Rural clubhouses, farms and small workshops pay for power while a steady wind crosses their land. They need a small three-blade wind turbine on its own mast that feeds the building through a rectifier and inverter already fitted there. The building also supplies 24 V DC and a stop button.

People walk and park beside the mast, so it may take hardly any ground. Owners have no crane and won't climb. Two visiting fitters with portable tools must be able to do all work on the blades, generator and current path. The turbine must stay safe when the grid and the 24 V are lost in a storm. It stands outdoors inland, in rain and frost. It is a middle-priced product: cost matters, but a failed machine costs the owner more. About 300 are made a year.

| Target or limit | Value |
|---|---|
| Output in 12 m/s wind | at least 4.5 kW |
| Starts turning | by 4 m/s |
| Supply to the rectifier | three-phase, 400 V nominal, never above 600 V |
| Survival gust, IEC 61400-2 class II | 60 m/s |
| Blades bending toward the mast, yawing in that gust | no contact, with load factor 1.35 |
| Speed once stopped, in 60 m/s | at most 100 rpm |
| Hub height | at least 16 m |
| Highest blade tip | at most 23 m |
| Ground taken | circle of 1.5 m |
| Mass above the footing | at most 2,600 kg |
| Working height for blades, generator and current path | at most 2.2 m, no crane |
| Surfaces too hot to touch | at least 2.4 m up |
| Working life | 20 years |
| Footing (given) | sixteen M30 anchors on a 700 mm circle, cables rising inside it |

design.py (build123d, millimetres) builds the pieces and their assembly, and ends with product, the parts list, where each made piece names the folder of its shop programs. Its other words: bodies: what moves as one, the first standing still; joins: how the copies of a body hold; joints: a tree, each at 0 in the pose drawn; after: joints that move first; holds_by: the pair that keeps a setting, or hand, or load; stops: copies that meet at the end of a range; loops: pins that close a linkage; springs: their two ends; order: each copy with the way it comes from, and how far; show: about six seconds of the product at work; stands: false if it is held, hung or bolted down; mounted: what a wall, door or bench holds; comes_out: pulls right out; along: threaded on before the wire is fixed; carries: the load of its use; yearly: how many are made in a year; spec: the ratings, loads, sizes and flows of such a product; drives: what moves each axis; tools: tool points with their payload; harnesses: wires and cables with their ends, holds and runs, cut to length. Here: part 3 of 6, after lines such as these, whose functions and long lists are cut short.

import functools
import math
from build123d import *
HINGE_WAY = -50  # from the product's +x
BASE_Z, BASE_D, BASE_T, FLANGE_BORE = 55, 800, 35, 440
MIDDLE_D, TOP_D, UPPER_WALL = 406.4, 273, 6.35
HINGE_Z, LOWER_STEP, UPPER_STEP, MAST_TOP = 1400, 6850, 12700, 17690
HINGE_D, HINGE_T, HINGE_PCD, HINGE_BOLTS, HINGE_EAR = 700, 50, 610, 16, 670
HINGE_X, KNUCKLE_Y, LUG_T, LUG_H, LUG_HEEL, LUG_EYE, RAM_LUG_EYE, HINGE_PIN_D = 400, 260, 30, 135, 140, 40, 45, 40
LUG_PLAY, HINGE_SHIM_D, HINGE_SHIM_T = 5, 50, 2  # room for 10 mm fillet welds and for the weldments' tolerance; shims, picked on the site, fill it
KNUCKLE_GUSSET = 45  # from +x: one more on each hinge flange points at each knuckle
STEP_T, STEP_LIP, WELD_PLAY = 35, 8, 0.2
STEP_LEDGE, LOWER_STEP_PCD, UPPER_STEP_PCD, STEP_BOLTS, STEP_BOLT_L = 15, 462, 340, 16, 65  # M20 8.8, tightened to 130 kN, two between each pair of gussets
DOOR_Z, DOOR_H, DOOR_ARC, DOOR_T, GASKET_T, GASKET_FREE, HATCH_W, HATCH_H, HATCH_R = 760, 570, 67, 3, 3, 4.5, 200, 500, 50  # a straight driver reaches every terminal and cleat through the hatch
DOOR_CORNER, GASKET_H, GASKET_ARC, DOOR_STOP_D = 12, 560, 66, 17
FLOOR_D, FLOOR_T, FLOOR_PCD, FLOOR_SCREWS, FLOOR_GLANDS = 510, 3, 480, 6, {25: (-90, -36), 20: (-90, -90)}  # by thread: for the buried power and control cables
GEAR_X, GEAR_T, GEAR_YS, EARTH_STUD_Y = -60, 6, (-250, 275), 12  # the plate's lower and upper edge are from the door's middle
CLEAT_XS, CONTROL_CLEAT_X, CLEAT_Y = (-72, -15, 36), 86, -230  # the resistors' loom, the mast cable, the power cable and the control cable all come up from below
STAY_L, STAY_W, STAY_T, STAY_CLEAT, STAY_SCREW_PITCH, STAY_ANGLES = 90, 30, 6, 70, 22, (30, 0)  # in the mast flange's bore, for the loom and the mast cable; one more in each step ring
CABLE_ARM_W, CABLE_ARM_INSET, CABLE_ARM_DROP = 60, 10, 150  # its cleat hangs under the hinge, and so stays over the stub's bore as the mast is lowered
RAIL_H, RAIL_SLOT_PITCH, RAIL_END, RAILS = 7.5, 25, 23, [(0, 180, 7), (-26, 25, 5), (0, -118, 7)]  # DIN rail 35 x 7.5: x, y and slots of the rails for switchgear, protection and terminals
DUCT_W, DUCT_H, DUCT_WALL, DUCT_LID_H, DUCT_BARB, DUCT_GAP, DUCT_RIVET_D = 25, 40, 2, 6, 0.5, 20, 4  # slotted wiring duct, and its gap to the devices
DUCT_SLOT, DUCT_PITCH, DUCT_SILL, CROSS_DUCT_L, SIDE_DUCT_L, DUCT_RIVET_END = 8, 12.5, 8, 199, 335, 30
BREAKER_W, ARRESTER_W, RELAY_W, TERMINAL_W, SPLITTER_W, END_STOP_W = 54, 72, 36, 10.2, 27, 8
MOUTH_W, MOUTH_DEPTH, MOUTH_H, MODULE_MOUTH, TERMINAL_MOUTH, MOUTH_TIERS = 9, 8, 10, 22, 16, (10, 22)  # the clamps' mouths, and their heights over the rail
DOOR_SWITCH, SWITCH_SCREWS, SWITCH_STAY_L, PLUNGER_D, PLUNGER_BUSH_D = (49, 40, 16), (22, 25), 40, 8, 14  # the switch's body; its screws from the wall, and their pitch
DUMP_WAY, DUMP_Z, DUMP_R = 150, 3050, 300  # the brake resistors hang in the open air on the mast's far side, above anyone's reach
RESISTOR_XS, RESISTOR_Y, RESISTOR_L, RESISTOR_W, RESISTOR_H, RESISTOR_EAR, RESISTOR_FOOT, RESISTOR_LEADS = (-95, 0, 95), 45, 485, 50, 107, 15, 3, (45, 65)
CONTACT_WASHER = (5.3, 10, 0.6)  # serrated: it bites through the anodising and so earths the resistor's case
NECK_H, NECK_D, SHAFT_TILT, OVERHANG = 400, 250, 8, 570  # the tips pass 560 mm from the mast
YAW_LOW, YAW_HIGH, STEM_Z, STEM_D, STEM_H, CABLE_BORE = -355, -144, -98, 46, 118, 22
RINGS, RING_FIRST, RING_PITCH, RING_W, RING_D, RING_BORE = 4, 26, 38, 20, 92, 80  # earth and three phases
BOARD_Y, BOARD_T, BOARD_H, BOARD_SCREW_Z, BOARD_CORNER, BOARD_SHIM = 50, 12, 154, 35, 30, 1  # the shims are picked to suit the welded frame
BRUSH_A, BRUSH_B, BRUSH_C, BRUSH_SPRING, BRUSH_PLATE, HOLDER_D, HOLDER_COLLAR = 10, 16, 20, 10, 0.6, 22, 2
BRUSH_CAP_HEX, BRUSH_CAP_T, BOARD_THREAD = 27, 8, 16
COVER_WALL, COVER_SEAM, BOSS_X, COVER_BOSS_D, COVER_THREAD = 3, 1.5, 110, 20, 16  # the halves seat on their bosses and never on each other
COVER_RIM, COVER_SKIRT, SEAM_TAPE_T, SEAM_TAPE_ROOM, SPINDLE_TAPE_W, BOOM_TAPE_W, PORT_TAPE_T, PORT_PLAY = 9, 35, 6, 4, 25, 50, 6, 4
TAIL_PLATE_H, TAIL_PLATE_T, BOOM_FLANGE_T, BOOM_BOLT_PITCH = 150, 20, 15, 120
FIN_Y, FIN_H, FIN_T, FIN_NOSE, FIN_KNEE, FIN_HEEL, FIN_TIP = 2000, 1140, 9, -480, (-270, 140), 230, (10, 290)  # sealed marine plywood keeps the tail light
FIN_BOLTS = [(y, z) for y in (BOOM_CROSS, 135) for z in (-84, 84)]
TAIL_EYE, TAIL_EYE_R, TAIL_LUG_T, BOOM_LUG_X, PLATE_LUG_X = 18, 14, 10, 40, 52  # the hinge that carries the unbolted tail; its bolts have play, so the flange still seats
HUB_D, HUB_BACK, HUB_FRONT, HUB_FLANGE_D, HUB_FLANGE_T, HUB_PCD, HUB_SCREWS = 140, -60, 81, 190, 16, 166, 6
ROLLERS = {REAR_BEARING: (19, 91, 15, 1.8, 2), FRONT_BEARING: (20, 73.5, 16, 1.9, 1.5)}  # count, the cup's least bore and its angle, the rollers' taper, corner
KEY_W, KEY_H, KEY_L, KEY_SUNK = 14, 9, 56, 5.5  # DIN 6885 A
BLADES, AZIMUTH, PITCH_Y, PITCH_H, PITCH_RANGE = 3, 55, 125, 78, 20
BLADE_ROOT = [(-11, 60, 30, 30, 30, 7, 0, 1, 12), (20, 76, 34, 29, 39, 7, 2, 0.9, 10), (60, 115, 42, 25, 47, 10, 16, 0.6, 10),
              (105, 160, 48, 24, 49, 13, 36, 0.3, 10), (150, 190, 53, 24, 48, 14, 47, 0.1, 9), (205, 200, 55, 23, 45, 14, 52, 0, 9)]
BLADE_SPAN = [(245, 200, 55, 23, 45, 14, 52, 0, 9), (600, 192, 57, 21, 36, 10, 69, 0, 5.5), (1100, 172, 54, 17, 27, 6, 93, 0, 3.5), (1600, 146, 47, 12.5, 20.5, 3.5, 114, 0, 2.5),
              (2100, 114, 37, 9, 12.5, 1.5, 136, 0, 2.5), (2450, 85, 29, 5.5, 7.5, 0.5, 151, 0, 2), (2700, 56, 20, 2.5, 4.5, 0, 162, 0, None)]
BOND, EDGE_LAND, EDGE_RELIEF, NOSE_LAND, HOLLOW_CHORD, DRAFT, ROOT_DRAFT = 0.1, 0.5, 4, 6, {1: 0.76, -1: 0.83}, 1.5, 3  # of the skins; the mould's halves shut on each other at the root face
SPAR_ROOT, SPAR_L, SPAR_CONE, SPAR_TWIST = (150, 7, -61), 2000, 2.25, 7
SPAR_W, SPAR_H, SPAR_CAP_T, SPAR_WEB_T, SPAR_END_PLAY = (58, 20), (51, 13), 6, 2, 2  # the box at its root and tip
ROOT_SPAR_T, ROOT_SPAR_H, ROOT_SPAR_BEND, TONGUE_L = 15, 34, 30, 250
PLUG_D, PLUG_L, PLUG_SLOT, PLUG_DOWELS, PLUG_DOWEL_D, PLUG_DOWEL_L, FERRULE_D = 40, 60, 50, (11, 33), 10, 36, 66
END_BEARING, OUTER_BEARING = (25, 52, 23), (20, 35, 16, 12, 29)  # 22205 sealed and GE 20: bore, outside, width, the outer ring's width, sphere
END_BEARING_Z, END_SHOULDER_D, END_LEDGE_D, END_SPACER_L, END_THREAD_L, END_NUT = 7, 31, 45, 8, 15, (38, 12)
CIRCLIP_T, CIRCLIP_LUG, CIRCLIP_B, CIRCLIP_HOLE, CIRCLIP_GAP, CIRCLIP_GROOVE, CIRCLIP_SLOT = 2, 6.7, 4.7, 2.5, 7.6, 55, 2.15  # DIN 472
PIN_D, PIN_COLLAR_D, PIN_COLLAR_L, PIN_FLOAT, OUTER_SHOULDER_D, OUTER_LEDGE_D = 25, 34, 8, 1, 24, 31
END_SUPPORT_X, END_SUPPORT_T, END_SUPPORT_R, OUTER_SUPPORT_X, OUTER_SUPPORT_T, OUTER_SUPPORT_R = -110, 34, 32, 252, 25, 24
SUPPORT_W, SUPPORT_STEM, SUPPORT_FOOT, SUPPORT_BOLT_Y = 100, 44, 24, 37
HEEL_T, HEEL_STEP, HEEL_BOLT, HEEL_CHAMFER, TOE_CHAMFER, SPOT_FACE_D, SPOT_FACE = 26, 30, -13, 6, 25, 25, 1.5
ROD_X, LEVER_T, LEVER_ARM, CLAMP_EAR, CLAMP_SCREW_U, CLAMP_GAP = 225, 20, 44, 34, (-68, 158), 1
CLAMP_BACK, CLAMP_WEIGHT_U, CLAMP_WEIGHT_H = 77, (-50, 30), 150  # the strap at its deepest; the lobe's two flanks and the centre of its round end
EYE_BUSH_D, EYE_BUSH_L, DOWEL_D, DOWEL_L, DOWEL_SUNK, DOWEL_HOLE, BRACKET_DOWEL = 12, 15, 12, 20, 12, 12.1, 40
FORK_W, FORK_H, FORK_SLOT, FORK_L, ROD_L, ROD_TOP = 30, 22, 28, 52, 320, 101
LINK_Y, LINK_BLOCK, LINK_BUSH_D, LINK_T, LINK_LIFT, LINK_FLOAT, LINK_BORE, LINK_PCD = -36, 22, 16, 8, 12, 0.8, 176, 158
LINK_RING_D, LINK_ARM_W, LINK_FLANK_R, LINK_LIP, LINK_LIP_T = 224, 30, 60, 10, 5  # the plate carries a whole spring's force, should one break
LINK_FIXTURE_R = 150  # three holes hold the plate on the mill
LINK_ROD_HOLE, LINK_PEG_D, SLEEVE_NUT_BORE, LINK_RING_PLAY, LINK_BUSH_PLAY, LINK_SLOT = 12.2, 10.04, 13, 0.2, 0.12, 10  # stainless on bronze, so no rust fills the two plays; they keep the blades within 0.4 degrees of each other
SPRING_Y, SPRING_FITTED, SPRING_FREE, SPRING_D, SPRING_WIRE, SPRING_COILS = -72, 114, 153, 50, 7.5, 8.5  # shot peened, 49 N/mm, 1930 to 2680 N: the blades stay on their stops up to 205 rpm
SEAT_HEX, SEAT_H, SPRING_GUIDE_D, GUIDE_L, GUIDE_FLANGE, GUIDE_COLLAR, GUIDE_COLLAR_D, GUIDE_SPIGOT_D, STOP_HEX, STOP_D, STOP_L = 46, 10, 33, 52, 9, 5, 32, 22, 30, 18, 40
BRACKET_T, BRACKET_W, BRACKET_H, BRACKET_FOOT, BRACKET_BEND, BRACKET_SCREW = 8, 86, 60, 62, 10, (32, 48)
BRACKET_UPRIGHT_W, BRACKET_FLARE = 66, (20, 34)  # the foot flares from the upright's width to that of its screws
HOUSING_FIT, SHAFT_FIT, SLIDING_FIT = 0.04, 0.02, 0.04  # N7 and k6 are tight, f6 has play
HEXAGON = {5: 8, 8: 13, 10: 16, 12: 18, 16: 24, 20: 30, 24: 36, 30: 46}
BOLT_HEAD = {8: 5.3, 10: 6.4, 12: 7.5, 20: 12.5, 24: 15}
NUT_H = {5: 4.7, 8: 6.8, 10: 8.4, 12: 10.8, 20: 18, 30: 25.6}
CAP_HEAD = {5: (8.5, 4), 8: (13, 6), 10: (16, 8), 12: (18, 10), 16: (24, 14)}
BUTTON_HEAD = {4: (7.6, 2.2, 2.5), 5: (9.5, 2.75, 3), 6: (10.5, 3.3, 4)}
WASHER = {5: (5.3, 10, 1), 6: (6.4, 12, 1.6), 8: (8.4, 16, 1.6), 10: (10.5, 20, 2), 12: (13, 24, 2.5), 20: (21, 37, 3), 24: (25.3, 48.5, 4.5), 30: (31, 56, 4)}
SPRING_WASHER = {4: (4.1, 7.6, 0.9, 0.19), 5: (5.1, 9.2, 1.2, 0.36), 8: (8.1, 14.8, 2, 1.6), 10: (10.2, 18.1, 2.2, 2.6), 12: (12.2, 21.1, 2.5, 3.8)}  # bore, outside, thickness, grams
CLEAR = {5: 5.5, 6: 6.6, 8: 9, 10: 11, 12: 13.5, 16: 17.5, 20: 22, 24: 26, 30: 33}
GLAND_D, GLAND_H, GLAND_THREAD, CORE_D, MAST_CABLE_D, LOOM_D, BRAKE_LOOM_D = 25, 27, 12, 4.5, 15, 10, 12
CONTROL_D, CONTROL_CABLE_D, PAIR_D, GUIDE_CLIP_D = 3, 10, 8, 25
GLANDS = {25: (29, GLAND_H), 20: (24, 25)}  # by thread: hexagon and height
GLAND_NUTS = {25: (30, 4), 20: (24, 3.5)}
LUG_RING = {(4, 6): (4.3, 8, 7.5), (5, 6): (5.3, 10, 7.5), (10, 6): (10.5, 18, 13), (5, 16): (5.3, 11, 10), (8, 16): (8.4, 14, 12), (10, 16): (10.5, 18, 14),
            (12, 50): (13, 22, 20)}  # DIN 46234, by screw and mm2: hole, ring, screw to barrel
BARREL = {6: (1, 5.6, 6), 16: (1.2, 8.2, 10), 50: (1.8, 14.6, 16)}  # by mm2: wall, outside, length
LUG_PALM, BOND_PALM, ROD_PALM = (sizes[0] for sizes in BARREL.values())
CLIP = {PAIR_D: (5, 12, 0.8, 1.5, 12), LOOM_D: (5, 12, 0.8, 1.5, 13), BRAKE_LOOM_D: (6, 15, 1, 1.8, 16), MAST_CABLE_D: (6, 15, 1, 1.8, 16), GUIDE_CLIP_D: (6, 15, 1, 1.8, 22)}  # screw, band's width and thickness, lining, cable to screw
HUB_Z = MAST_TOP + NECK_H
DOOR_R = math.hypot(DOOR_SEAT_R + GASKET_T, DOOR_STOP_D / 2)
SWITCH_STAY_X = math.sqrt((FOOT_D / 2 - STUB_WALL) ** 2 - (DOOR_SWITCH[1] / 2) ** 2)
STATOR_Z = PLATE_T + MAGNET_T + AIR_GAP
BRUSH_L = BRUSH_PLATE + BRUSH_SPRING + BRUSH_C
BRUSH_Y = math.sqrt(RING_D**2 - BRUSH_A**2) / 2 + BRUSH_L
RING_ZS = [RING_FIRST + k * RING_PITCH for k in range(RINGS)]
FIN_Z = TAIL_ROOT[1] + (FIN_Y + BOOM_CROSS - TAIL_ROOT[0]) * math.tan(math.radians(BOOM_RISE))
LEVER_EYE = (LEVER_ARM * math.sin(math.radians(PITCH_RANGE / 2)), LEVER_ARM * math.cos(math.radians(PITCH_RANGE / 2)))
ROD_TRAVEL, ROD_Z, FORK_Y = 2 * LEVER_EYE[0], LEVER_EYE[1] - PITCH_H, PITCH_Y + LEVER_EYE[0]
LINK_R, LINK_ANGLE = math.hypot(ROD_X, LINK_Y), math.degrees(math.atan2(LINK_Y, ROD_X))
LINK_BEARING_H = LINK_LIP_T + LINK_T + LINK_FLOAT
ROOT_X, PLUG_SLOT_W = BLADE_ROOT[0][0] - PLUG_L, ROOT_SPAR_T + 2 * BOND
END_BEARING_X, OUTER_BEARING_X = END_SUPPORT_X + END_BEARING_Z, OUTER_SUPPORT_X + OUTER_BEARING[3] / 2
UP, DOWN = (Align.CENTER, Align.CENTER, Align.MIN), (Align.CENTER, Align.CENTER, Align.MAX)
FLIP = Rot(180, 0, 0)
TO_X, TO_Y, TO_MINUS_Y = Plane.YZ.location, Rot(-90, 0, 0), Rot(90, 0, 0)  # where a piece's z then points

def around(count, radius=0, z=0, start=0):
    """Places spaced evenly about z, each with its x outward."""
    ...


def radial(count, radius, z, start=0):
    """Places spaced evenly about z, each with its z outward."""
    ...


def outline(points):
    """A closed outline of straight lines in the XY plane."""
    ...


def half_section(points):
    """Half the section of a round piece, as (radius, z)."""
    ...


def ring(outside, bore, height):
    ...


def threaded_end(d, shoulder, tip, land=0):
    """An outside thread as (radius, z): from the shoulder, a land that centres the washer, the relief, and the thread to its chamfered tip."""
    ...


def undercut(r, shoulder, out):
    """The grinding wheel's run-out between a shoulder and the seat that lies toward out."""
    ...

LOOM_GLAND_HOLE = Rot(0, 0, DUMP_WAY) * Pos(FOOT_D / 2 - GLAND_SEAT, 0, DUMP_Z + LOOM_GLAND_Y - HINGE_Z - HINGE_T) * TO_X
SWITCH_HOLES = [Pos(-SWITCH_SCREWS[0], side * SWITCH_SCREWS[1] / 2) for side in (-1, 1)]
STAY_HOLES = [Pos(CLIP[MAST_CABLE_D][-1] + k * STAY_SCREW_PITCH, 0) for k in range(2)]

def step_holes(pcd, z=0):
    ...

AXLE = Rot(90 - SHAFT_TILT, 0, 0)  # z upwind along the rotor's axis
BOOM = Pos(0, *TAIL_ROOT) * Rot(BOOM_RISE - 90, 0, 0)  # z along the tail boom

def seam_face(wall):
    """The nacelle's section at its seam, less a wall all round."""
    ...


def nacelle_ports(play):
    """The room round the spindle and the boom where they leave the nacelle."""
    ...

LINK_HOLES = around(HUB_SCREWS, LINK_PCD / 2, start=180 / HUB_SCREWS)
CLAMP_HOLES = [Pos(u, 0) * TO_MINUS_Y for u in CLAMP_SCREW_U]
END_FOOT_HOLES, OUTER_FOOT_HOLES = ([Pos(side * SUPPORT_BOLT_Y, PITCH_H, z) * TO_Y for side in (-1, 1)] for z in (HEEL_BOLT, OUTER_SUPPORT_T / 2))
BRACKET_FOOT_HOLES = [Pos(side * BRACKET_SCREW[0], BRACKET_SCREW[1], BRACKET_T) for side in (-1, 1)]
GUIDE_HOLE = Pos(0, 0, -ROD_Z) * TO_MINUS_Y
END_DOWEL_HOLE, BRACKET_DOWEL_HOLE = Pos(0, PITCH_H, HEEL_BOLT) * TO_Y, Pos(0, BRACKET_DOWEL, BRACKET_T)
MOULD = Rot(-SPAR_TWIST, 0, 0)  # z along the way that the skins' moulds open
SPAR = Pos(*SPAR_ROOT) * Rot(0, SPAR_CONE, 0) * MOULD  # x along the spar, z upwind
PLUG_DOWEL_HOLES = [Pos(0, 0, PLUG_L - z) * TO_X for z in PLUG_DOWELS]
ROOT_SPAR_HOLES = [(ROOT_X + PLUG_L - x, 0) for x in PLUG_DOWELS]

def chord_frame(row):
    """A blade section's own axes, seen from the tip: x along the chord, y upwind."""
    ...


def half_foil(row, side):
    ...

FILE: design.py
def spar_strip(widths, thickness):
    root, tip = (width / 2 for width in widths)
    with BuildPart() as part:
        extrude(outline([(0, -root), (SPAR_L, -tip), (SPAR_L, tip), (0, root)]), -thickness)
    return part.part


def make_spar_cap():
    """Its fibres run along the blade and, with the skins, carry the bending and the centrifugal pull."""
    return spar_strip([width - 2 * (SPAR_WEB_T + BOND) for width in SPAR_W], SPAR_CAP_T)


def make_spar_web():
    return spar_strip(SPAR_H, SPAR_WEB_T)


def make_root_spar():
    """Carries the spar on through the cranked root: its tongue is bonded between the caps, and its foot is pinned in the end pin's slot."""
    def between_caps(x, side):
        depth = SPAR_H[0] + (SPAR_H[1] - SPAR_H[0]) * x / SPAR_L
        corner = (MOULD.inverse() * SPAR * Pos(x, 0, side * (depth / 2 - SPAR_CAP_T - BOND))).position
        return corner.X, corner.Z

    foot, half = ROOT_X + PLUG_L - PLUG_SLOT, ROOT_SPAR_H / 2
    with BuildPart() as part:
        with BuildSketch() as side:
            add(outline([(foot, -half), (2, -half), (30, -29), (65, -50), (105, -69), between_caps(-10, -1), between_caps(TONGUE_L, -1),
                         between_caps(TONGUE_L, 1), between_caps(-10, 1), (105, -29), (60, -11), (20, 13), (0, half), (foot, half)]))
            fillet(side.vertices().filter_by_position(Axis.X, foot + 1, SPAR_ROOT[0]), ROOT_SPAR_BEND)
            with Locations(*ROOT_SPAR_HOLES):
                Circle(PLUG_DOWEL_D / 2, mode=Mode.SUBTRACT)
        extrude(amount=ROOT_SPAR_T / 2, both=True)
    return part.part


def make_root_ferrule():
    """Bonded over both skins, it takes the end pin's leverage off their seam."""
    r, bore, length = FERRULE_D / 2, BLADE_ROOT[0][1] / 2 + 1.5 * BOND, PLUG_L - 1
    with BuildPart() as part:
        revolve(half_section([(bore, 0), (r, 0), (r, length - 1), (r - 1, length), (bore + 1, length), (bore, length - 1)]), Axis.Z)
    return part.part


def end_pin_blank():
    bore, _, width = END_BEARING
    r, plug, seat = (bore + SHAFT_FIT) / 2, PLUG_D / 2, END_BEARING_X - ROOT_X
    shoulder, nut = seat + width, seat - END_SPACER_L
    tip = nut - END_THREAD_L
    with BuildPart() as part:
        revolve(half_section([(0, tip), *threaded_end(bore, nut + 2, tip)[::-1], (r, nut + 2), *undercut(r, shoulder, -1)[::-1], (END_SHOULDER_D / 2, shoulder), (END_SHOULDER_D / 2, shoulder + 2),
                              (plug, shoulder + 2), (plug, PLUG_L - 1), (plug - 1, PLUG_L), (0, PLUG_L)]), Axis.Z)
    return part.part


def make_end_pin():
    with BuildPart() as part:
        add(end_pin_blank())
        with BuildSketch(Plane.XZ), Locations((0, PLUG_L)):
            SlotCenterToCenter(2 * PLUG_SLOT, PLUG_SLOT_W, 90)
        extrude(amount=PLUG_D, both=True, mode=Mode.SUBTRACT)
        with Locations(*PLUG_DOWEL_HOLES):
            Hole(PLUG_DOWEL_D / 2)
    return part.part


def make_end_pin_spacer():
    """Brings the nut out of the end support's eye, where a hook spanner and the key for its locking screws reach it."""
    return ring(END_SHOULDER_D, END_BEARING[0] + 0.1, END_SPACER_L)


def make_outer_pin():
    """It floats endwise in its bearing, so that the end bearing alone takes the blade's pull."""
    bore, _, width, _, _ = OUTER_BEARING
    tight, free, shoulder = PIN_D / 2 + 0.02, (bore - SLIDING_FIT) / 2, OUTER_BEARING_X - width / 2 - PIN_FLOAT - ROD_X - LEVER_T / 2
    tip = shoulder + width + 2 * PIN_FLOAT + 2
    with BuildPart() as part:
        revolve(half_section([(0, -LEVER_T), (tight - 0.5, -LEVER_T), (tight, 1.5 - LEVER_T), (tight, 0), (PIN_COLLAR_D / 2, 0), (PIN_COLLAR_D / 2, PIN_COLLAR_L), (OUTER_SHOULDER_D / 2, shoulder),
                              (free, shoulder), (free, tip - 1.5), (free - 0.5, tip), (0, tip)]), Axis.Z)
    return part.part


def jaw_seat(side):
    """Half the blade's section at the clamp, with a relief that spares the trailing edge."""
    row = BLADE_SPAN[0]
    with BuildSketch() as seat:
        with BuildLine():
            add(half_foil(row, side).edges())
        make_face()
        with Locations((row[1] - row[2], 0)):
            Circle(EDGE_RELIEF)
    return seat.sketch

def make_pitch_lever():
    """The upwind jaw of the blade's clamp, with the outer pin's seat and the eye for the pushrod."""
    row, (lead, trail) = BLADE_SPAN[0], CLAMP_SCREW_U
    with BuildPart() as part:
        with BuildSketch(Plane.XY.offset(-LEVER_T / 2)):
            add(chord_frame(row) * outline([(lead - 12, CLAMP_GAP / 2), (trail + 12, CLAMP_GAP / 2), (trail + 12, 22), (85, 38), (18, 62), (-4, 99), (-27, 98), (-42, 50), (lead - 2, 22), (lead - 12, 22)]))
            add(chord_frame(row) * jaw_seat(1), mode=Mode.SUBTRACT)
            Circle(PIN_D / 2, mode=Mode.SUBTRACT)
            with Locations(LEVER_EYE):
                Circle(13)
                Circle(EYE_BUSH_D / 2, mode=Mode.SUBTRACT)
        extrude(amount=LEVER_T)
        with Locations(*[chord_frame(row) * hole for hole in CLAMP_HOLES]):
            Hole(10 / 2, 35)  # M10
    return part.part


def make_blade_clamp():
    """Takes the blade's thrust; its two screws are tightened to 20 N m. Its lobe is a governor weight, whose leverage grows as the blade pitches."""
    (lead, trail), (near, far) = CLAMP_SCREW_U, CLAMP_WEIGHT_U
    with BuildSketch(Plane.XY.offset(-LEVER_T / 2)) as strap:
        with BuildLine():
            Polyline((lead - 12, -CLAMP_EAR), (lead - 12, -CLAMP_GAP / 2), (trail + 12, -CLAMP_GAP / 2), (trail + 12, -CLAMP_EAR))
            FilletPolyline((trail + 12, -CLAMP_EAR), (trail - 16, -CLAMP_EAR), (far, -CLAMP_BACK), (far, -CLAMP_WEIGHT_H), radius=20)
            TangentArc((far, -CLAMP_WEIGHT_H), (near, -CLAMP_WEIGHT_H), tangent=(0, -1))
            FilletPolyline((near, -CLAMP_WEIGHT_H), (near, -CLAMP_EAR), (lead - 12, -CLAMP_EAR), radius=8)
        make_face()
        add(jaw_seat(-1), mode=Mode.SUBTRACT)
    with BuildPart() as part:
        extrude(strap.sketch, LEVER_T)
        with Locations(*CLAMP_HOLES):
            Hole(CLEAR[10] / 2)
    return part.part


def support_outline(radius, foot):
    """A pillow block for one of a blade's bearings."""
    with BuildSketch() as face:
        Circle(radius)
        Rectangle(SUPPORT_STEM, PITCH_H, align=(Align.CENTER, Align.MIN))
        with Locations((0, PITCH_H)):
            Rectangle(SUPPORT_W, foot, align=(Align.CENTER, Align.MAX))
        fillet(face.vertices().filter_by(lambda v: abs(abs(v.X) - SUPPORT_STEM / 2) < 0.01 and 1 < v.Y < PITCH_H - 1), 2)
    return face.sketch


def make_outer_support():
    with BuildPart() as part:
        extrude(support_outline(OUTER_SUPPORT_R, SUPPORT_FOOT), OUTER_SUPPORT_T)
        with Locations(FLIP):
            CounterBoreHole(OUTER_LEDGE_D / 2, (OUTER_BEARING[1] - SHAFT_FIT) / 2, OUTER_BEARING[3])
        chamfer(part.edges().filter_by(GeomType.CIRCLE).group_by(Axis.Z)[0].sort_by_distance((0, 0, 0))[0], 0.5)  # leads the bearing in
        with Locations(*OUTER_FOOT_HOLES):
            Hole(CLEAR[12] / 2)
    return part.part


def make_end_support():
    """Takes the blade's centrifugal pull on the ledge in its bore; the heel keeps it from rocking on its bolts."""
    with BuildPart() as part:
        extrude(Plane.XY.offset(-HEEL_T) * support_outline(END_SUPPORT_R, SUPPORT_FOOT + SPOT_FACE), HEEL_T + END_SUPPORT_T)
        with Locations((0, HEEL_STEP)):
            Box(SUPPORT_W, PITCH_H, HEEL_T, align=(Align.CENTER, Align.MAX, Align.MAX), mode=Mode.SUBTRACT)  # room for the end pin's nut
        with Locations(FLIP):
            CounterBoreHole(END_LEDGE_D / 2, (END_BEARING[1] - SHAFT_FIT) / 2, END_BEARING_Z + END_BEARING[2])
        with Locations((0, 0, END_BEARING_Z)):
            Cylinder(CIRCLIP_GROOVE / 2, CIRCLIP_SLOT, align=DOWN, mode=Mode.SUBTRACT)
        chamfer(part.edges().filter_by(GeomType.CIRCLE).sort_by_distance((0, 0, 0))[0], 0.5)  # leads the bearing in
        for end, size in ((0, HEEL_CHAMFER), (-1, TOE_CHAMFER)):  # they clear the next pushrod and the linkage plate
            chamfer(part.edges().filter_by(Axis.Y).group_by(Axis.Z)[end].group_by(Axis.Y)[-1], size)
        with Locations(*[hole * Pos(0, 0, -SUPPORT_FOOT - SPOT_FACE) * FLIP for hole in END_FOOT_HOLES]):
            CounterBoreHole(CLEAR[12] / 2, SPOT_FACE_D / 2, SPOT_FACE)
        with Locations(END_DOWEL_HOLE):
            Hole(DOWEL_HOLE / 2, DOWEL_SUNK)
    return part.part


def make_rod_fork():
    with BuildPart() as part:
        with BuildSketch():
            Circle(FORK_H / 2)
            Rectangle(FORK_L, FORK_H, align=(Align.MAX, Align.CENTER))
        extrude(amount=FORK_W / 2, both=True)
        Box(2 * FORK_SLOT, FORK_H, LEVER_T + 1, mode=Mode.SUBTRACT)
        Hole(10 / 2)
        with Locations(Pos(-FORK_L, 0, 0) * TO_X):
            Hole(12 / 2, FORK_L - FORK_SLOT)  # M12
    return part.part


def make_link_block():
    """Clamped on the pushrod; its bushed peg slides radially in the linkage plate."""
    end = -ROD_Z - LINK_LIFT + 1
    with BuildPart() as part:
        Box(LINK_BLOCK, LINK_BLOCK, LINK_BLOCK)
        Cylinder(LINK_BUSH_D / 2, end - LINK_T - 2, align=UP)
        Cylinder(LINK_PEG_D / 2, end, align=UP)
        chamfer(part.edges().sort_by(Axis.Z)[-1], 0.5)
        with Locations(TO_Y):
            Hole(LINK_ROD_HOLE / 2)
    return part.part


def make_link_bush():
    with BuildPart() as part:
        add(ring(LINK_BUSH_D - LINK_BUSH_PLAY, 10, LINK_T + 2))
        chamfer(part.edges().group_by(Axis.Z)[0].sort_by(SortBy.RADIUS)[0], 0.5)
    return part.part


def make_linkage_plate():
    with BuildPart() as part:
        with BuildSketch() as face:
            Circle(LINK_RING_D / 2)
            with PolarLocations(LINK_R + 6, BLADES):
                Rectangle(LINK_R, LINK_ARM_W, align=(Align.MAX, Align.CENTER))
                Circle(LINK_ARM_W / 2)
            fillet(face.vertices().filter_by(lambda v: math.hypot(v.X, v.Y) < LINK_BORE), LINK_FLANK_R)
            with PolarLocations(LINK_R + 1, BLADES):
                SlotCenterToCenter(LINK_SLOT, LINK_BUSH_D, mode=Mode.SUBTRACT)
            with PolarLocations(LINK_FIXTURE_R, BLADES):
                Circle(CLEAR[8] / 2, mode=Mode.SUBTRACT)
            Circle(LINK_BORE / 2, mode=Mode.SUBTRACT)
        extrude(amount=LINK_T)
    return part.part


def make_linkage_washer():
    with BuildPart() as part:
        add(ring(LINK_BORE + 2 * LINK_LIP, HUB_D + 0.5, LINK_LIFT))
        with Locations(*LINK_HOLES):
            Hole(CLEAR[5] / 2)
    return part.part


def make_linkage_bearing():
    with BuildPart() as part:
        add(ring(LINK_BORE + 2 * LINK_LIP, HUB_D + 0.2, LINK_LIP_T))
        add(ring(LINK_BORE - LINK_RING_PLAY, HUB_D + 0.2, LINK_BEARING_H))
        with Locations(*LINK_HOLES):
            Hole(CLEAR[5] / 2)
    return part.part


def bracket_plan(heel):
    """The spring bracket's flared outline, from heel to the foot's end."""
    flank = [(BRACKET_UPRIGHT_W / 2, heel), (BRACKET_UPRIGHT_W / 2, BRACKET_FLARE[0]), (BRACKET_W / 2, BRACKET_FLARE[1]), (BRACKET_W / 2, BRACKET_FOOT)]
    return outline(flank + [(-x, y) for x, y in reversed(flank)])


def make_spring_bracket():
    with BuildPart() as part:
        with BuildSketch(Plane.YZ) as side:
            add(outline([(0, 0), (BRACKET_FOOT, 0), (BRACKET_FOOT, BRACKET_T), (BRACKET_T, BRACKET_T), (BRACKET_T, BRACKET_H), (0, BRACKET_H)]))
            fillet(side.vertices().sort_by_distance((BRACKET_T, BRACKET_T, 0))[0], BRACKET_BEND)
            fillet(side.vertices().sort_by_distance((0, 0, 0))[0], BRACKET_BEND + BRACKET_T)
        extrude(amount=BRACKET_W / 2, both=True)
        extrude(bracket_plan(0), amount=BRACKET_H, both=True, mode=Mode.INTERSECT)
        with Locations(*BRACKET_FOOT_HOLES):
            Hole(CLEAR[8] / 2)
        with Locations(BRACKET_DOWEL_HOLE):
            Hole(DOWEL_HOLE / 2)
        with Locations(GUIDE_HOLE):
            Hole(GUIDE_SPIGOT_D / 2)
    return part.part


def make_spring_guide():
    bore, spigot, sleeve = STOP_D / 2, GUIDE_SPIGOT_D / 2 + 0.02, SPRING_GUIDE_D / 2
    with BuildPart() as part:
        revolve(half_section([(bore, 0.5 - BRACKET_T), (spigot - 0.3, 0.5 - BRACKET_T), (spigot, 1.5 - BRACKET_T), (spigot, 0),
                              (GUIDE_COLLAR_D / 2, 0), (GUIDE_COLLAR_D / 2, GUIDE_COLLAR), (SPRING_D / 2, GUIDE_COLLAR), (SPRING_D / 2, GUIDE_FLANGE), (sleeve, GUIDE_FLANGE),  # the step clears the bracket's bend
                              (sleeve, GUIDE_FLANGE + GUIDE_L - 1), (sleeve - 0.5, GUIDE_FLANGE + GUIDE_L), (bore, GUIDE_FLANGE + GUIDE_L)]), Axis.Z)
    return part.part


def make_spring_nut():
    """Sets the preload; its nose meets the spring guide at full pitch."""
    nose = SPRING_FITTED - GUIDE_L - ROD_TRAVEL
    with BuildPart() as part:
        with Locations((0, 0, -SEAT_H)):
            add(hexagon(SEAT_HEX, SEAT_H))
        Cylinder(SPRING_GUIDE_D / 2, nose, align=UP)
        chamfer(part.edges().sort_by(Axis.Z)[-1], 0.5)
        with Locations((0, 0, nose)):
            CounterBoreHole(12 / 2, SLEEVE_NUT_BORE / 2, nose - SEAT_H)  # M12
    return part.part


def make_stop_sleeve():
    """Screwed on the pushrod, it slides in the spring guide; its head on the bracket sets the working pitch."""
    with BuildPart() as part:
        with Locations((0, 0, -SEAT_H)):
            add(hexagon(STOP_HEX, SEAT_H))
        Cylinder(STOP_D / 2 - 0.15, STOP_L, align=UP)
        chamfer(part.edges().sort_by(Axis.Z)[-1], 0.5)
        with Locations((0, 0, STOP_L)):
            CounterBoreHole(12 / 2, SLEEVE_NUT_BORE / 2, STOP_L - SEAT_H)  # M12
    return part.part


def make_pitch_spring():
    return ring(SPRING_D, SPRING_D - 2 * SPRING_WIRE, SPRING_FITTED)


# ======== Bought parts
@functools.cache
def hexagon(flats, height):
    r, edge = flats / 2, 0.062 * flats
    with BuildPart() as part:
        with BuildSketch():
            RegularPolygon(r, 6, major_radius=False)
        extrude(amount=height)
        revolve(half_section([(0, 0), (0.98 * r, 0), (1.16 * r, edge), (1.16 * r, height - edge), (0.98 * r, height), (0, height)]), Axis.Z, mode=Mode.INTERSECT)
    return part.part


def make_rod(d, length):
    with BuildPart() as part:
        Cylinder(d / 2, length, align=DOWN)
        chamfer(part.edges().sort_by(Axis.Z)[0], 0.6)
    return part.part


def make_hex_bolt(d, length):
    with BuildPart() as part:
        add(hexagon(HEXAGON[d], BOLT_HEAD[d]))
        add(make_rod(d, length))
    return part.part


def make_cap_screw(d, length):
    head, key = CAP_HEAD[d]
    with BuildPart() as part:
        Cylinder(head / 2, d, align=UP)
        chamfer(part.edges().sort_by(Axis.Z)[-1], d / 10)
        with BuildSketch(Plane.XY.offset(d)):
            RegularPolygon(key / 2, 6, major_radius=False)
        extrude(amount=-0.55 * d, mode=Mode.SUBTRACT)
        add(make_rod(d, length))
    return part.part


def make_button_screw(d, length):
    head, height, key = BUTTON_HEAD[d]
    with BuildPart() as part:
        Cylinder(head / 2, height, align=UP)
        fillet(part.edges().sort_by(Axis.Z)[-1], 0.85 * height)
        with BuildSketch(Plane.XY.offset(height)):
            RegularPolygon(key / 2, 6, major_radius=False)
        extrude(amount=-0.6 * height, mode=Mode.SUBTRACT)
        add(make_rod(d, length))
    return part.part


def make_set_screw(d, length):
    with BuildPart() as part:
        add(make_rod(d, length))
        with BuildSketch():
            RegularPolygon(d / 4, 6, major_radius=False)
        extrude(amount=-0.4 * d, mode=Mode.SUBTRACT)
    return part.part


def make_grease_nipple():
    with BuildPart() as part:  # DIN 71412 A, M6
        revolve(half_section([(0, 2), (1.2, 2), (1.2, -5.5), (2.4, -5.5), (3, -4.9), (3, 3), (2.45, 4.4), (2.45, 5.8), (3.25, 6.8), (3.25, 7.9), (1.6, 10.5), (0, 10.5)]), Axis.Z)
        add(hexagon(7, 3))
    return part.part


def make_nut(d, height=None):
    with BuildPart() as part:
        add(hexagon(HEXAGON[d], height or NUT_H[d]))
        Hole(d / 2)
    return part.part


def make_nylon_nut(d):
    with BuildPart() as part:
        add(hexagon(HEXAGON[d], NUT_H[d]))
        with Locations((0, 0, NUT_H[d])):
            Cone(0.47 * HEXAGON[d], 0.4 * HEXAGON[d], 0.3 * d, align=UP)
        Hole(d / 2)
    return part.part


def make_washer(d):
    bore, outside, thickness = WASHER[d]
    return ring(outside, bore, thickness)


def make_spring_washer(d):
    bore, outside, thickness, _ = SPRING_WASHER[d]
    with BuildPart() as part:
        add(ring(outside, bore, thickness))  # pressed flat
        with Locations(Pos(outside / 2, 0) * Rot(30, 0, 0)):
            Box(outside, thickness / 4, 4 * thickness, mode=Mode.SUBTRACT)
    return part.part


def make_hinge_shim():
    return ring(HINGE_SHIM_D, HINGE_PIN_D, HINGE_SHIM_T)


def make_board_shim():
    return ring(10, 5.1, BOARD_SHIM)


def make_contact_washer():
    bore, outside, thickness = CONTACT_WASHER
    return ring(outside, bore, thickness)


def make_door_stop():
    return ring(DOOR_STOP_D, WASHER[6][0], GASKET_T)


def make_dowel(d, length):
    with BuildPart() as part:
        Cylinder(d / 2, length, align=UP)
        chamfer(part.edges().filter_by(GeomType.CIRCLE), d / 10)
    return part.part


def make_shoulder_screw():
    with BuildPart() as part:  # ISO 7379, 10 x 30, M8
        revolve(half_section([(0, -13), (3.3, -13), (4, -12.3), (4, -1.5), (3.1, -1.5), (3.1, 0), (4.98, 0), (4.98, FORK_W), (8, FORK_W), (8, FORK_W + 7), (0, FORK_W + 7)]), Axis.Z)
        with BuildSketch(Plane.XY.offset(FORK_W + 7)):
            RegularPolygon(2.5, 6, major_radius=False)
        extrude(amount=-4.2, mode=Mode.SUBTRACT)
    return part.part


def make_key():
    with BuildPart() as part:
        with BuildSketch():
            SlotOverall(KEY_L, KEY_W)
        extrude(amount=KEY_H)
    return part.part


def make_lock_nut(d, outside, width):
    with BuildPart() as part:
        Cylinder(outside / 2, width, align=UP)
        chamfer(part.edges().sort_by(Axis.Z)[0], 3.5)
        Hole(d / 2)
        with PolarLocations(outside / 2, 3, 60):
            Box(5, 6, 3 * width, mode=Mode.SUBTRACT)
        with Locations(*radial(3, outside / 2, 0.6 * width)):
            Hole(3, 1)  # locking screws, a little sunk
    return part.part


def make_bearing_cup(bearing):
    _, outside, _, _, cup = bearing
    _, least, angle, _, _ = ROLLERS[bearing]
    with BuildPart() as part:
        Cylinder(outside / 2, cup, align=UP)
        fillet(part.edges().filter_by(GeomType.CIRCLE).sort_by(Axis.Z)[0], 1.5)
        Cone(least / 2 + 0.04, least / 2 + 0.04 + cup * math.tan(math.radians(angle)), cup, align=UP, mode=Mode.SUBTRACT)
    return part.part


def make_bearing_cone(bearing):
    bore, outside, width, cone, _ = bearing
    count, least, angle, taper, corner = ROLLERS[bearing]
    lean, half, long = angle - taper, math.radians(taper), 0.68 * cone
    low, high = width - 0.87 * cone, width - 0.19 * cone  # the raceway lies between two ribs
    apex = -least / 2 / math.tan(math.radians(angle))  # where raceways and rollers meet on the axis
    reach = ((low + high) / 2 - apex) / math.cos(math.radians(lean))
    roller = 2 * reach * math.tan(half)
    r_low, r_high = ((z - apex) * math.tan(math.radians(lean) - half) + 0.05 for z in (low, high))
    cage, flare = (bore + outside) / 4 + 0.2 * roller, 0.41 * cone * math.tan(math.radians(lean))
    with BuildPart() as part:
        with Locations((0, 0, (low + high) / 2)):
            Cone(cage - flare, cage + flare, 0.82 * cone)
            Cone(cage - flare - 0.12 * roller, cage + flare - 0.12 * roller, 0.82 * cone, mode=Mode.SUBTRACT)
        with Locations(*[place * Rot(0, lean, 0) * Pos(0, 0, reach) for place in around(count, z=apex)]):
            Cone((reach - long / 2) * math.tan(half), (reach + long / 2) * math.tan(half), long)
        revolve(half_section([(bore / 2, width - cone), (r_low + 0.12 * roller, width - cone), (r_low + 0.12 * roller, low), (r_low, low), (r_high, high),
                              (r_high + 0.35 * roller, high), (r_high + 0.35 * roller, width), (bore / 2, width)]), Axis.Z)
        fillet(part.edges().filter_by(GeomType.CIRCLE).group_by(Axis.Z)[-1].sort_by(SortBy.RADIUS)[0], corner)
    return part.part


def make_ball_outer_ring(bearing):
    bore, outside, width = bearing
    mean, rim = (bore + outside) / 4, 0.1 * (outside - bore)
    with BuildPart() as part:
        Cylinder(outside / 2, width, align=UP)
        chamfer(part.edges().filter_by(GeomType.CIRCLE), 1.1)
        Hole(mean - rim + 0.05)
        with Locations((0, 0, 0), (0, 0, width)):  # the seals lie a little below the faces
            Cylinder(mean + rim, 0.06 * width, mode=Mode.SUBTRACT)
        with Locations((0, 0, width / 2)):
            Cylinder(mean + rim, 0.7 * width, mode=Mode.SUBTRACT)
    return part.part


def make_ball_inner_ring(bearing):
    bore, outside, width = bearing
    mean, rim = (bore + outside) / 4, 0.1 * (outside - bore)
    with BuildPart() as part:
        Cylinder(mean - rim, width, align=UP)
        with Locations((0, 0, width / 2)):
            Cylinder(mean + rim - 0.05, 0.66 * width)  # balls or rollers and their cage, behind the seals
        Hole(bore / 2)
        chamfer(part.edges().filter_by(GeomType.CIRCLE).group_by(SortBy.RADIUS)[0], 1.1)
    return part.part


def make_shaft_seal(shaft, outside, width):
    r, room = shaft / 2, (outside - shaft) / 2
    case = [(0.96, 0), (1, 0.1), (1, 0.9), (0.96, 1), (0.84, 1), (0.82, 0.95), (0.82, 0.28)]
    lip = [(0.3, 0.28), (0.25, 0.42), (0.4, 0.6), (0.36, 0.88), (0.3, 0.95), (0.23, 0.95), (0, 0.72), (0.2, 0.28), (0.22, 0)]
    with BuildPart() as part:
        revolve(half_section([*[(r + a * room, b * width) for a, b in case], *[(r + a * width, b * width) for a, b in lip]]), Axis.Z)
    return part.part


def make_seam_tape():
    """Seals the covers' upper seam; the lower seams stay open and drain."""
    with BuildPart() as part:
        extrude(seam_face(COVER_WALL), SEAM_TAPE_T / 2, both=True)  # the covers squeeze it
        extrude(seam_face(COVER_RIM), SEAM_TAPE_T, both=True, mode=Mode.SUBTRACT)
        add(nacelle_ports(PORT_TAPE_T), mode=Mode.SUBTRACT)
        add(part.solids().sort_by(Axis.Z)[-1], mode=Mode.REPLACE)
    return part.part


def make_port_tape(diameter, width):
    return ring(diameter + 2 * PORT_TAPE_T, diameter + 0.1, width)  # the covers squeeze it


def make_plain_outer_ring():
    _, outside, _, width, sphere = OUTER_BEARING
    with BuildPart() as part:
        Cylinder(outside / 2, width)
        chamfer(part.edges().filter_by(GeomType.CIRCLE), 0.5)
        Sphere(sphere / 2 + 0.02, mode=Mode.SUBTRACT)
    return part.part


def make_plain_inner_ring():
    bore, outside, width, _, sphere = OUTER_BEARING
    with BuildPart() as part:
        Sphere(sphere / 2)
        add(Pos(0, 0, -width / 2) * ring(outside, bore, width), mode=Mode.INTERSECT)
    return part.part


def make_circlip():
    outer = CIRCLIP_GROOVE / 2
    reach, across = outer - CIRCLIP_LUG + CIRCLIP_HOLE, CIRCLIP_GAP / 2 + CIRCLIP_HOLE
    turn = math.asin(across / reach)
    with BuildPart() as part:
        with BuildSketch() as flat:
            Circle(outer + CIRCLIP_B)
            with Locations((0, -0.2 * CIRCLIP_B)):
                Circle(outer - 0.8 * CIRCLIP_B, mode=Mode.SUBTRACT)
            with Locations(Rot(0, 0, math.degrees(turn)) * Pos(-CIRCLIP_GAP / 4, -outer)):
                Rectangle(2 * CIRCLIP_HOLE + CIRCLIP_GAP / 2, 2 * CIRCLIP_LUG)
            mirror(about=Plane.YZ)
            Circle(outer, mode=Mode.INTERSECT)
            Rectangle(CIRCLIP_GAP, 2 * outer, align=(Align.CENTER, Align.MAX), mode=Mode.SUBTRACT)
            fillet(flat.vertices(), 0.2 * CIRCLIP_B)
            with Locations(*[(side * across, -reach * math.cos(turn)) for side in (-1, 1)]):
                Circle(CIRCLIP_HOLE / 2, mode=Mode.SUBTRACT)  # for the pliers
        extrude(amount=CIRCLIP_T)
    return part.part


def make_eye_bush():
    return ring(EYE_BUSH_D, 10, EYE_BUSH_L)


def make_brush_plate():
    with BuildPart() as part:
        Box(BRUSH_A + 1.5, BRUSH_B + 1.5, BRUSH_PLATE, align=UP)
        fillet(part.edges().filter_by(Axis.Z), 1)
        Cylinder(1.6, BRUSH_PLATE + BRUSH_SPRING, align=UP)  # the copper lead inside the spring
    return part.part


def make_brush_spring():
    return ring(BRUSH_A - 0.6, BRUSH_A - 1.8, BRUSH_SPRING)


def make_brush_carbon():
    with BuildPart() as part:
        with Locations((0, 0, BRUSH_L)):
            Box(BRUSH_A, BRUSH_B, BRUSH_C, align=DOWN)
        with Locations(Pos(0, 0, BRUSH_Y) * TO_Y):
            Hole(RING_D / 2, BRUSH_B)  # bedded to the ring
    return part.part


def make_cable_gland(d=GLAND_D, cable=MAST_CABLE_D):
    flats, height = GLANDS[d]
    with BuildPart() as part:
        Cylinder(d / 2, 8, align=DOWN)
        Cylinder(flats / 2 - 1, height, align=UP)
        fillet(part.edges().sort_by(Axis.Z)[-1], 5)
        add(hexagon(flats, 6.5))
        with Locations((0, 0, 8)):
            add(hexagon(flats, 10))
        Hole(cable / 2)
    return part.part


def make_gland_nut(d):
    with BuildPart() as part:
        add(hexagon(*GLAND_NUTS[d]))
        Hole(d / 2)
    return part.part


def make_cable_grip():
    """The gland's wire stocking, which carries the cable that hangs in the mast."""
    return ring(MAST_CABLE_D + 2, MAST_CABLE_D, 110)


def make_cable_lug(d, mm2=6):
    (hole, palm, reach), (wall, barrel, length) = LUG_RING[d, mm2], BARREL[mm2]
    with BuildPart() as part:
        with BuildSketch():
            Circle(palm / 2)
            Rectangle(reach + wall, barrel - 1, align=(Align.MIN, Align.CENTER))
            Circle(hole / 2, mode=Mode.SUBTRACT)
        extrude(amount=wall)
        add(Pos(reach, 0, barrel / 2 + 0.1) * TO_X * ring(barrel, barrel - 2 * wall, length))
        with Locations((reach + length / 2, 0, barrel / 2)):
            Box(length - 2 * wall, barrel / 3, (barrel - wall) / 2, align=UP)
        with Locations((reach + length / 2, 0, barrel / 2 + wall)):
            Box(length - 3 * wall, barrel / 3 - wall, barrel, align=UP, mode=Mode.SUBTRACT)  # the crimp's indent
    return part.part


def clip_height(d):
    """From the face that a clip is screwed on to the middle of its cable."""
    return d / 2 + CLIP[d][2] + CLIP[d][3]


def make_clip_band(d):
    screw, width, band, _, reach = CLIP[d]
    r = clip_height(d)
    with BuildPart() as part:
        with BuildSketch(Plane.XZ):
            Rectangle(reach + width / 2, 2 * band, align=Align.MIN)  # the two legs, drawn shut
            with Locations((0, r)):
                Circle(r)
                Circle(r - band, mode=Mode.SUBTRACT)
        extrude(amount=width / 2, both=True)
        fillet(part.edges().filter_by(Axis.Z).group_by(Axis.X)[-1], 0.4 * width)
        with Locations((reach, 0)):
            Hole(screw / 2 + 0.2)
    return part.part


def make_clip_lining(d):
    with BuildPart() as part:
        with BuildSketch(Plane.XZ), Locations((0, clip_height(d))):
            Circle(d / 2 + CLIP[d][3])
            Circle(d / 2, mode=Mode.SUBTRACT)
        extrude(amount=CLIP[d][1] / 2 + 1, both=True)
    return part.part


def rail_length(slots):
    return (slots - 1) * RAIL_SLOT_PITCH + 2 * RAIL_END


def make_din_rail(slots):
    half = [(12.5, 1), (12.5, RAIL_H), (17.5, RAIL_H), (17.5, RAIL_H - 1), (13.5, RAIL_H - 1), (13.5, 0)]
    with BuildPart() as part:
        extrude(Plane.YZ * outline([*half, *[(-y, z) for y, z in half[::-1]]]), rail_length(slots) / 2, both=True)
        with BuildSketch():
            with GridLocations(RAIL_SLOT_PITCH, 1, slots, 1):
                SlotOverall(15, 5.3)
        extrude(amount=1, mode=Mode.SUBTRACT)
    return part.part


def make_rail_device(width, height, shoulder, depth, nose, poles=0, mouth=MODULE_MOUTH, toggle=False):
    """A modular device with a DIN foot; z = 0 is the front of the rail's lips."""
    with BuildPart() as part:
        Box(width, height, shoulder, align=UP)
        Box(width, nose, depth, align=UP)
        Box(width, height, 5, align=DOWN)
        Box(width, 32, 5, align=DOWN, mode=Mode.SUBTRACT)
        Box(width, 35.2, 1.2, align=DOWN, mode=Mode.SUBTRACT)
        if poles:
            with Locations((0, 0, mouth)), GridLocations(width / poles, height, poles, 2):
                Box(min(MOUTH_W, width / poles - 2), 2 * MOUTH_DEPTH, MOUTH_H, mode=Mode.SUBTRACT)  # terminal mouths
            with Locations((0, 0, shoulder)), GridLocations(width / poles, (height + nose) / 2, poles, 2):
                Hole(2.5, 4)  # terminal screws
        if toggle:
            with Locations(Pos(0, 4, depth) * Rot(-35, 0, 0)):
                Box(width - 8, 5, 20)
    return part.part


def make_branch_terminal(width, height, depth, columns):
    """One clamp at its lower end feeds two tiers of clamps at its upper end."""
    mouth = (width / columns - 2, 2 * MOUTH_DEPTH, MOUTH_H)
    with BuildPart() as part:
        add(make_rail_device(width, height, depth - 10, depth, height / 2))
        with Locations((0, -height / 2, TERMINAL_MOUTH)):
            Box(*mouth, mode=Mode.SUBTRACT)
        with Locations(*[(0, height / 2, z) for z in MOUTH_TIERS]), GridLocations(width / columns, 1, columns, 1):
            Box(*mouth, mode=Mode.SUBTRACT)
        with Locations((0, 5 - height / 2, depth - 10)):
            Hole(2.5, 4)  # terminal screws
        with Locations((0, height / 2 - 5, depth - 10), (0, height / 4 - 5, depth)), GridLocations(width / columns, 1, columns, 1):
            Hole(2.5, 4)
    return part.part


def make_shorting_comb():
    """Comb pins 4 x 1.5 x 11.5 under an insulated back; y = 0 is their tips."""
    with BuildPart() as part:
        with GridLocations(BREAKER_W / 3, 1, 3, 1):
            Box(4, 11.5, 1.5, align=(Align.CENTER, Align.MIN, Align.MIN))
        with Locations((0, 11.5, -1.5)):
            Box(BREAKER_W - 2, 4.5, 13, align=(Align.CENTER, Align.MIN, Align.MIN))
    return part.part


def make_duct(length, branches=()):
    """Its wall is broken out where another duct butts against it."""
    with BuildPart() as part:
        Box(length, DUCT_W, DUCT_H - DUCT_LID_H, align=UP)
        Box(length, DUCT_W - DUCT_WALL, DUCT_H - DUCT_WALL, align=UP)  # the lid grips the fingers' set-back tips
        with Locations((0, 0, DUCT_H - DUCT_LID_H)), GridLocations(1, DUCT_W - DUCT_WALL, 1, 2):
            Box(length, 2 * DUCT_BARB, DUCT_WALL, align=UP, mode=Mode.SUBTRACT)
        with Locations((0, 0, DUCT_WALL)):
            Box(length, DUCT_W - 2 * DUCT_WALL, DUCT_H, align=UP, mode=Mode.SUBTRACT)
        with Locations((0, 0, DUCT_SILL)), GridLocations(DUCT_PITCH, 1, round(length / DUCT_PITCH), 1):
            Box(DUCT_SLOT, DUCT_W, DUCT_H, align=UP, mode=Mode.SUBTRACT)
        for x in branches:
            with Locations((x, DUCT_W / 2, DUCT_WALL)):
                Box(DUCT_W + DUCT_SLOT, 2 * DUCT_WALL, DUCT_H, align=UP, mode=Mode.SUBTRACT)
        with GridLocations(length - 2 * DUCT_RIVET_END, 1, 2, 1):
            Hole(DUCT_RIVET_D / 2 + 0.25)
    return part.part


def make_duct_lid(length):
    """It is sold with its duct, and clips back on once the wires are in."""
    with BuildPart() as part:
        Box(length, DUCT_W, DUCT_LID_H, align=UP)
        with Locations((0, 0, DUCT_WALL)):
            Box(length, DUCT_W - DUCT_WALL, DUCT_LID_H - 2 * DUCT_WALL, align=UP, mode=Mode.SUBTRACT)
        Box(length, DUCT_W - DUCT_WALL - 2 * DUCT_BARB, DUCT_WALL, align=UP, mode=Mode.SUBTRACT)  # between its two barbs
    return part.part


def make_duct_rivet():
    r, grip = DUCT_RIVET_D / 2, DUCT_WALL + GEAR_T
    with BuildPart() as part:
        revolve(half_section([(0, 1.5), (3.5, 1.5), (4.5, 0), (r, 0), (r, -grip), (r + 0.4, -grip), (r - 0.5, -grip - 3), (0, -grip - 3)]), Axis.Z)
    return part.part

def make_door_switch():
    reach = math.sqrt(DOOR_R**2 - (PLUNGER_D / 2 - 1) ** 2) - SWITCH_STAY_X
    with BuildPart() as part:
        with Locations((-STAY_T, 0)):
            Box(*DOOR_SWITCH, align=(Align.MAX, Align.CENTER, Align.MIN))
        fillet(part.edges().filter_by(Axis.Z), 3)
        with Locations(Pos(-STAY_T, 0, DOOR_SWITCH[2] / 2) * TO_X):
            Cylinder(PLUNGER_BUSH_D / 2, reach - STAY_T, align=UP)
            Cylinder(PLUNGER_D / 2, reach + STAY_T, align=UP)
        chamfer(part.edges().sort_by(Axis.X)[-1], 1)
        with Locations(*SWITCH_HOLES):
            Hole(CLEAR[5] / 2)
        with Locations(*[Pos(-STAY_T - DOOR_SWITCH[0], side * CONTROL_D, DOOR_SWITCH[2] / 2) * TO_X for side in (-1, 1)]):
            Hole(CONTROL_D / 2 + 0.25, 8)  # the two leads come out here
    return part.part


def make_brake_resistor():
    body = RESISTOR_L - 2 * RESISTOR_EAR
    with BuildPart() as part:
        Box(RESISTOR_W, body, RESISTOR_H, align=UP)
        chamfer(part.edges().filter_by(Axis.Y).group_by(Axis.Z)[-1], 4)
        with Locations(*[(side * RESISTOR_W / 2, 0, z) for side in (-1, 1) for z in range(10, RESISTOR_H - 10, 10)]):
            Box(4, body, 4, mode=Mode.SUBTRACT)  # cooling ribs
        Box(RESISTOR_W, RESISTOR_L, RESISTOR_FOOT, align=UP)
        with GridLocations(1, RESISTOR_L - RESISTOR_EAR, 1, 2):
            Hole(CLEAR[5] / 2)
        with Locations(*[Pos(0, -body / 2, z) * TO_MINUS_Y for z in RESISTOR_LEADS]):
            Hole(CORE_D / 2 + 0.25, 8)  # the two leads come out here
    return part.part


# ======== Where each copy stands
MAST = Rot(0, 0, HINGE_WAY)
HINGE = MAST * Pos(0, 0, HINGE_Z)
GEAR = MAST * Plane((GEAR_X, 0, DOOR_Z), (0, -1, 0), (-1, 0, 0)).location  # z toward the door
UPPER_RAIL, MIDDLE_RAIL, LOWER_RAIL = (GEAR * Pos(x, y, RAIL_H) for x, y, _ in RAILS)
HEAD = Pos(0, 0, HUB_Z)
STEM = HEAD * Pos(0, 0, STEM_Z)
TAIL = HEAD * BOOM
TAIL_PIVOT = TAIL * Pos(0, -TAIL_PLATE_H / 2 - TAIL_EYE)
FIN = HEAD * Pos(0, FIN_Y, FIN_Z) * TO_X
FIN_HOLES = [FIN * Pos(*spot) for spot in FIN_BOLTS]
SHAFT = HEAD * AXLE * Pos(0, 0, OVERHANG)
STATOR = SHAFT * Pos(0, 0, STATOR_Z)
ROTOR = SHAFT * Rot(0, 0, AZIMUTH)
ARMS = [ROTOR * turn for turn in around(BLADES)]
PITCH_AXES = [arm * Pos(0, PITCH_Y, -PITCH_H) for arm in ARMS]
ROOTS = [axis * Pos(ROOT_X, 0) * MOULD * TO_X for axis in PITCH_AXES]
LEVERS = [axis * Pos(ROD_X, 0, 0) * TO_X for axis in PITCH_AXES]
RODS = [arm * Pos(ROD_X, 0, ROD_Z) * TO_Y for arm in ARMS]  # z along the pushrod, toward its fork
FORKS = [arm * Pos(ROD_X, FORK_Y, ROD_Z) * TO_X for arm in ARMS]
KNUCKLES = [HINGE * Pos(HINGE_X, side * KNUCKLE_Y, 0) * turn for side, turn in ((1, TO_Y), (-1, TO_MINUS_Y))]  # z outward along the pin
BRUSHES = [STEM * Pos(0, BRUSH_Y, z) * TO_MINUS_Y for z in RING_ZS]  # z toward the ring
BRUSH_LUG_TOPS = [brush * FLIP * Pos(0, 0, BRUSH_CAP_T + (LUG_PALM if k else BOND_PALM)) for k, brush in enumerate(BRUSHES)]
TO_KNUCKLES = [Rot(0, 0, side * KNUCKLE_GUSSET) for side in (1, -1)]
STAYS = [MAST * Rot(0, 0, angle) * Pos(math.sqrt(bore**2 - STAY_T**2) / 2 - STAY_CLEAT, -STAY_T / 2, z) * TO_MINUS_Y  # y up the cable
         for angle, bore, z in (*[(angle, FLANGE_BORE, HINGE_Z + HINGE_T / 2) for angle in STAY_ANGLES],
                                *[(STAY_ANGLES[1], tube - 2 * STEP_LEDGE, step - STEP_T / 2) for tube, step in ((MIDDLE_D, LOWER_STEP), (TOP_D, UPPER_STEP))])]
CABLE_ARMS = [stay * Pos(0, 0, STAY_T) for stay in STAYS[:2]]
HINGE_CLEATS = [arm * Pos(0, -CABLE_ARM_DROP) for arm in CABLE_ARMS]
GUIDE_CLIPS = [stay * STAY_HOLES[1] * Pos(-CLIP[GUIDE_CLIP_D][-1], 0) for stay in STAYS[2:]]
FOOT_CLEATS = [*[GEAR * Pos(x, CLEAT_Y) for x in CLEAT_XS], GEAR * Pos(CONTROL_CLEAT_X, CLEAT_Y) * Rot(0, 0, 180)]
SITE_GLANDS = [MAST * Pos(*spot, BASE_Z) for spot in FLOOR_GLANDS.values()]
SWITCH_STAY = MAST * Pos(-SWITCH_STAY_X, 0, DOOR_Z + HATCH_H / 2) * Rot(0, 180, 0)  # x toward the door
DUMP = MAST * Rot(0, 0, DUMP_WAY) * Pos(DUMP_R, 0, DUMP_Z) * TO_X  # y up, z outward
LOOM_GLAND = HINGE * Pos(0, 0, HINGE_T) * LOOM_GLAND_HOLE
STEP_SEATS = step_holes(LOWER_STEP_PCD, LOWER_STEP + STEP_T) + step_holes(UPPER_STEP_PCD, UPPER_STEP + STEP_T)
SIDES = [(1, Rot(0, 90, 0)), (-1, Rot(0, -90, 0))]
PARKING_X, BRAKE_X, BREAKER_X = -BREAKER_W, 0, BREAKER_W
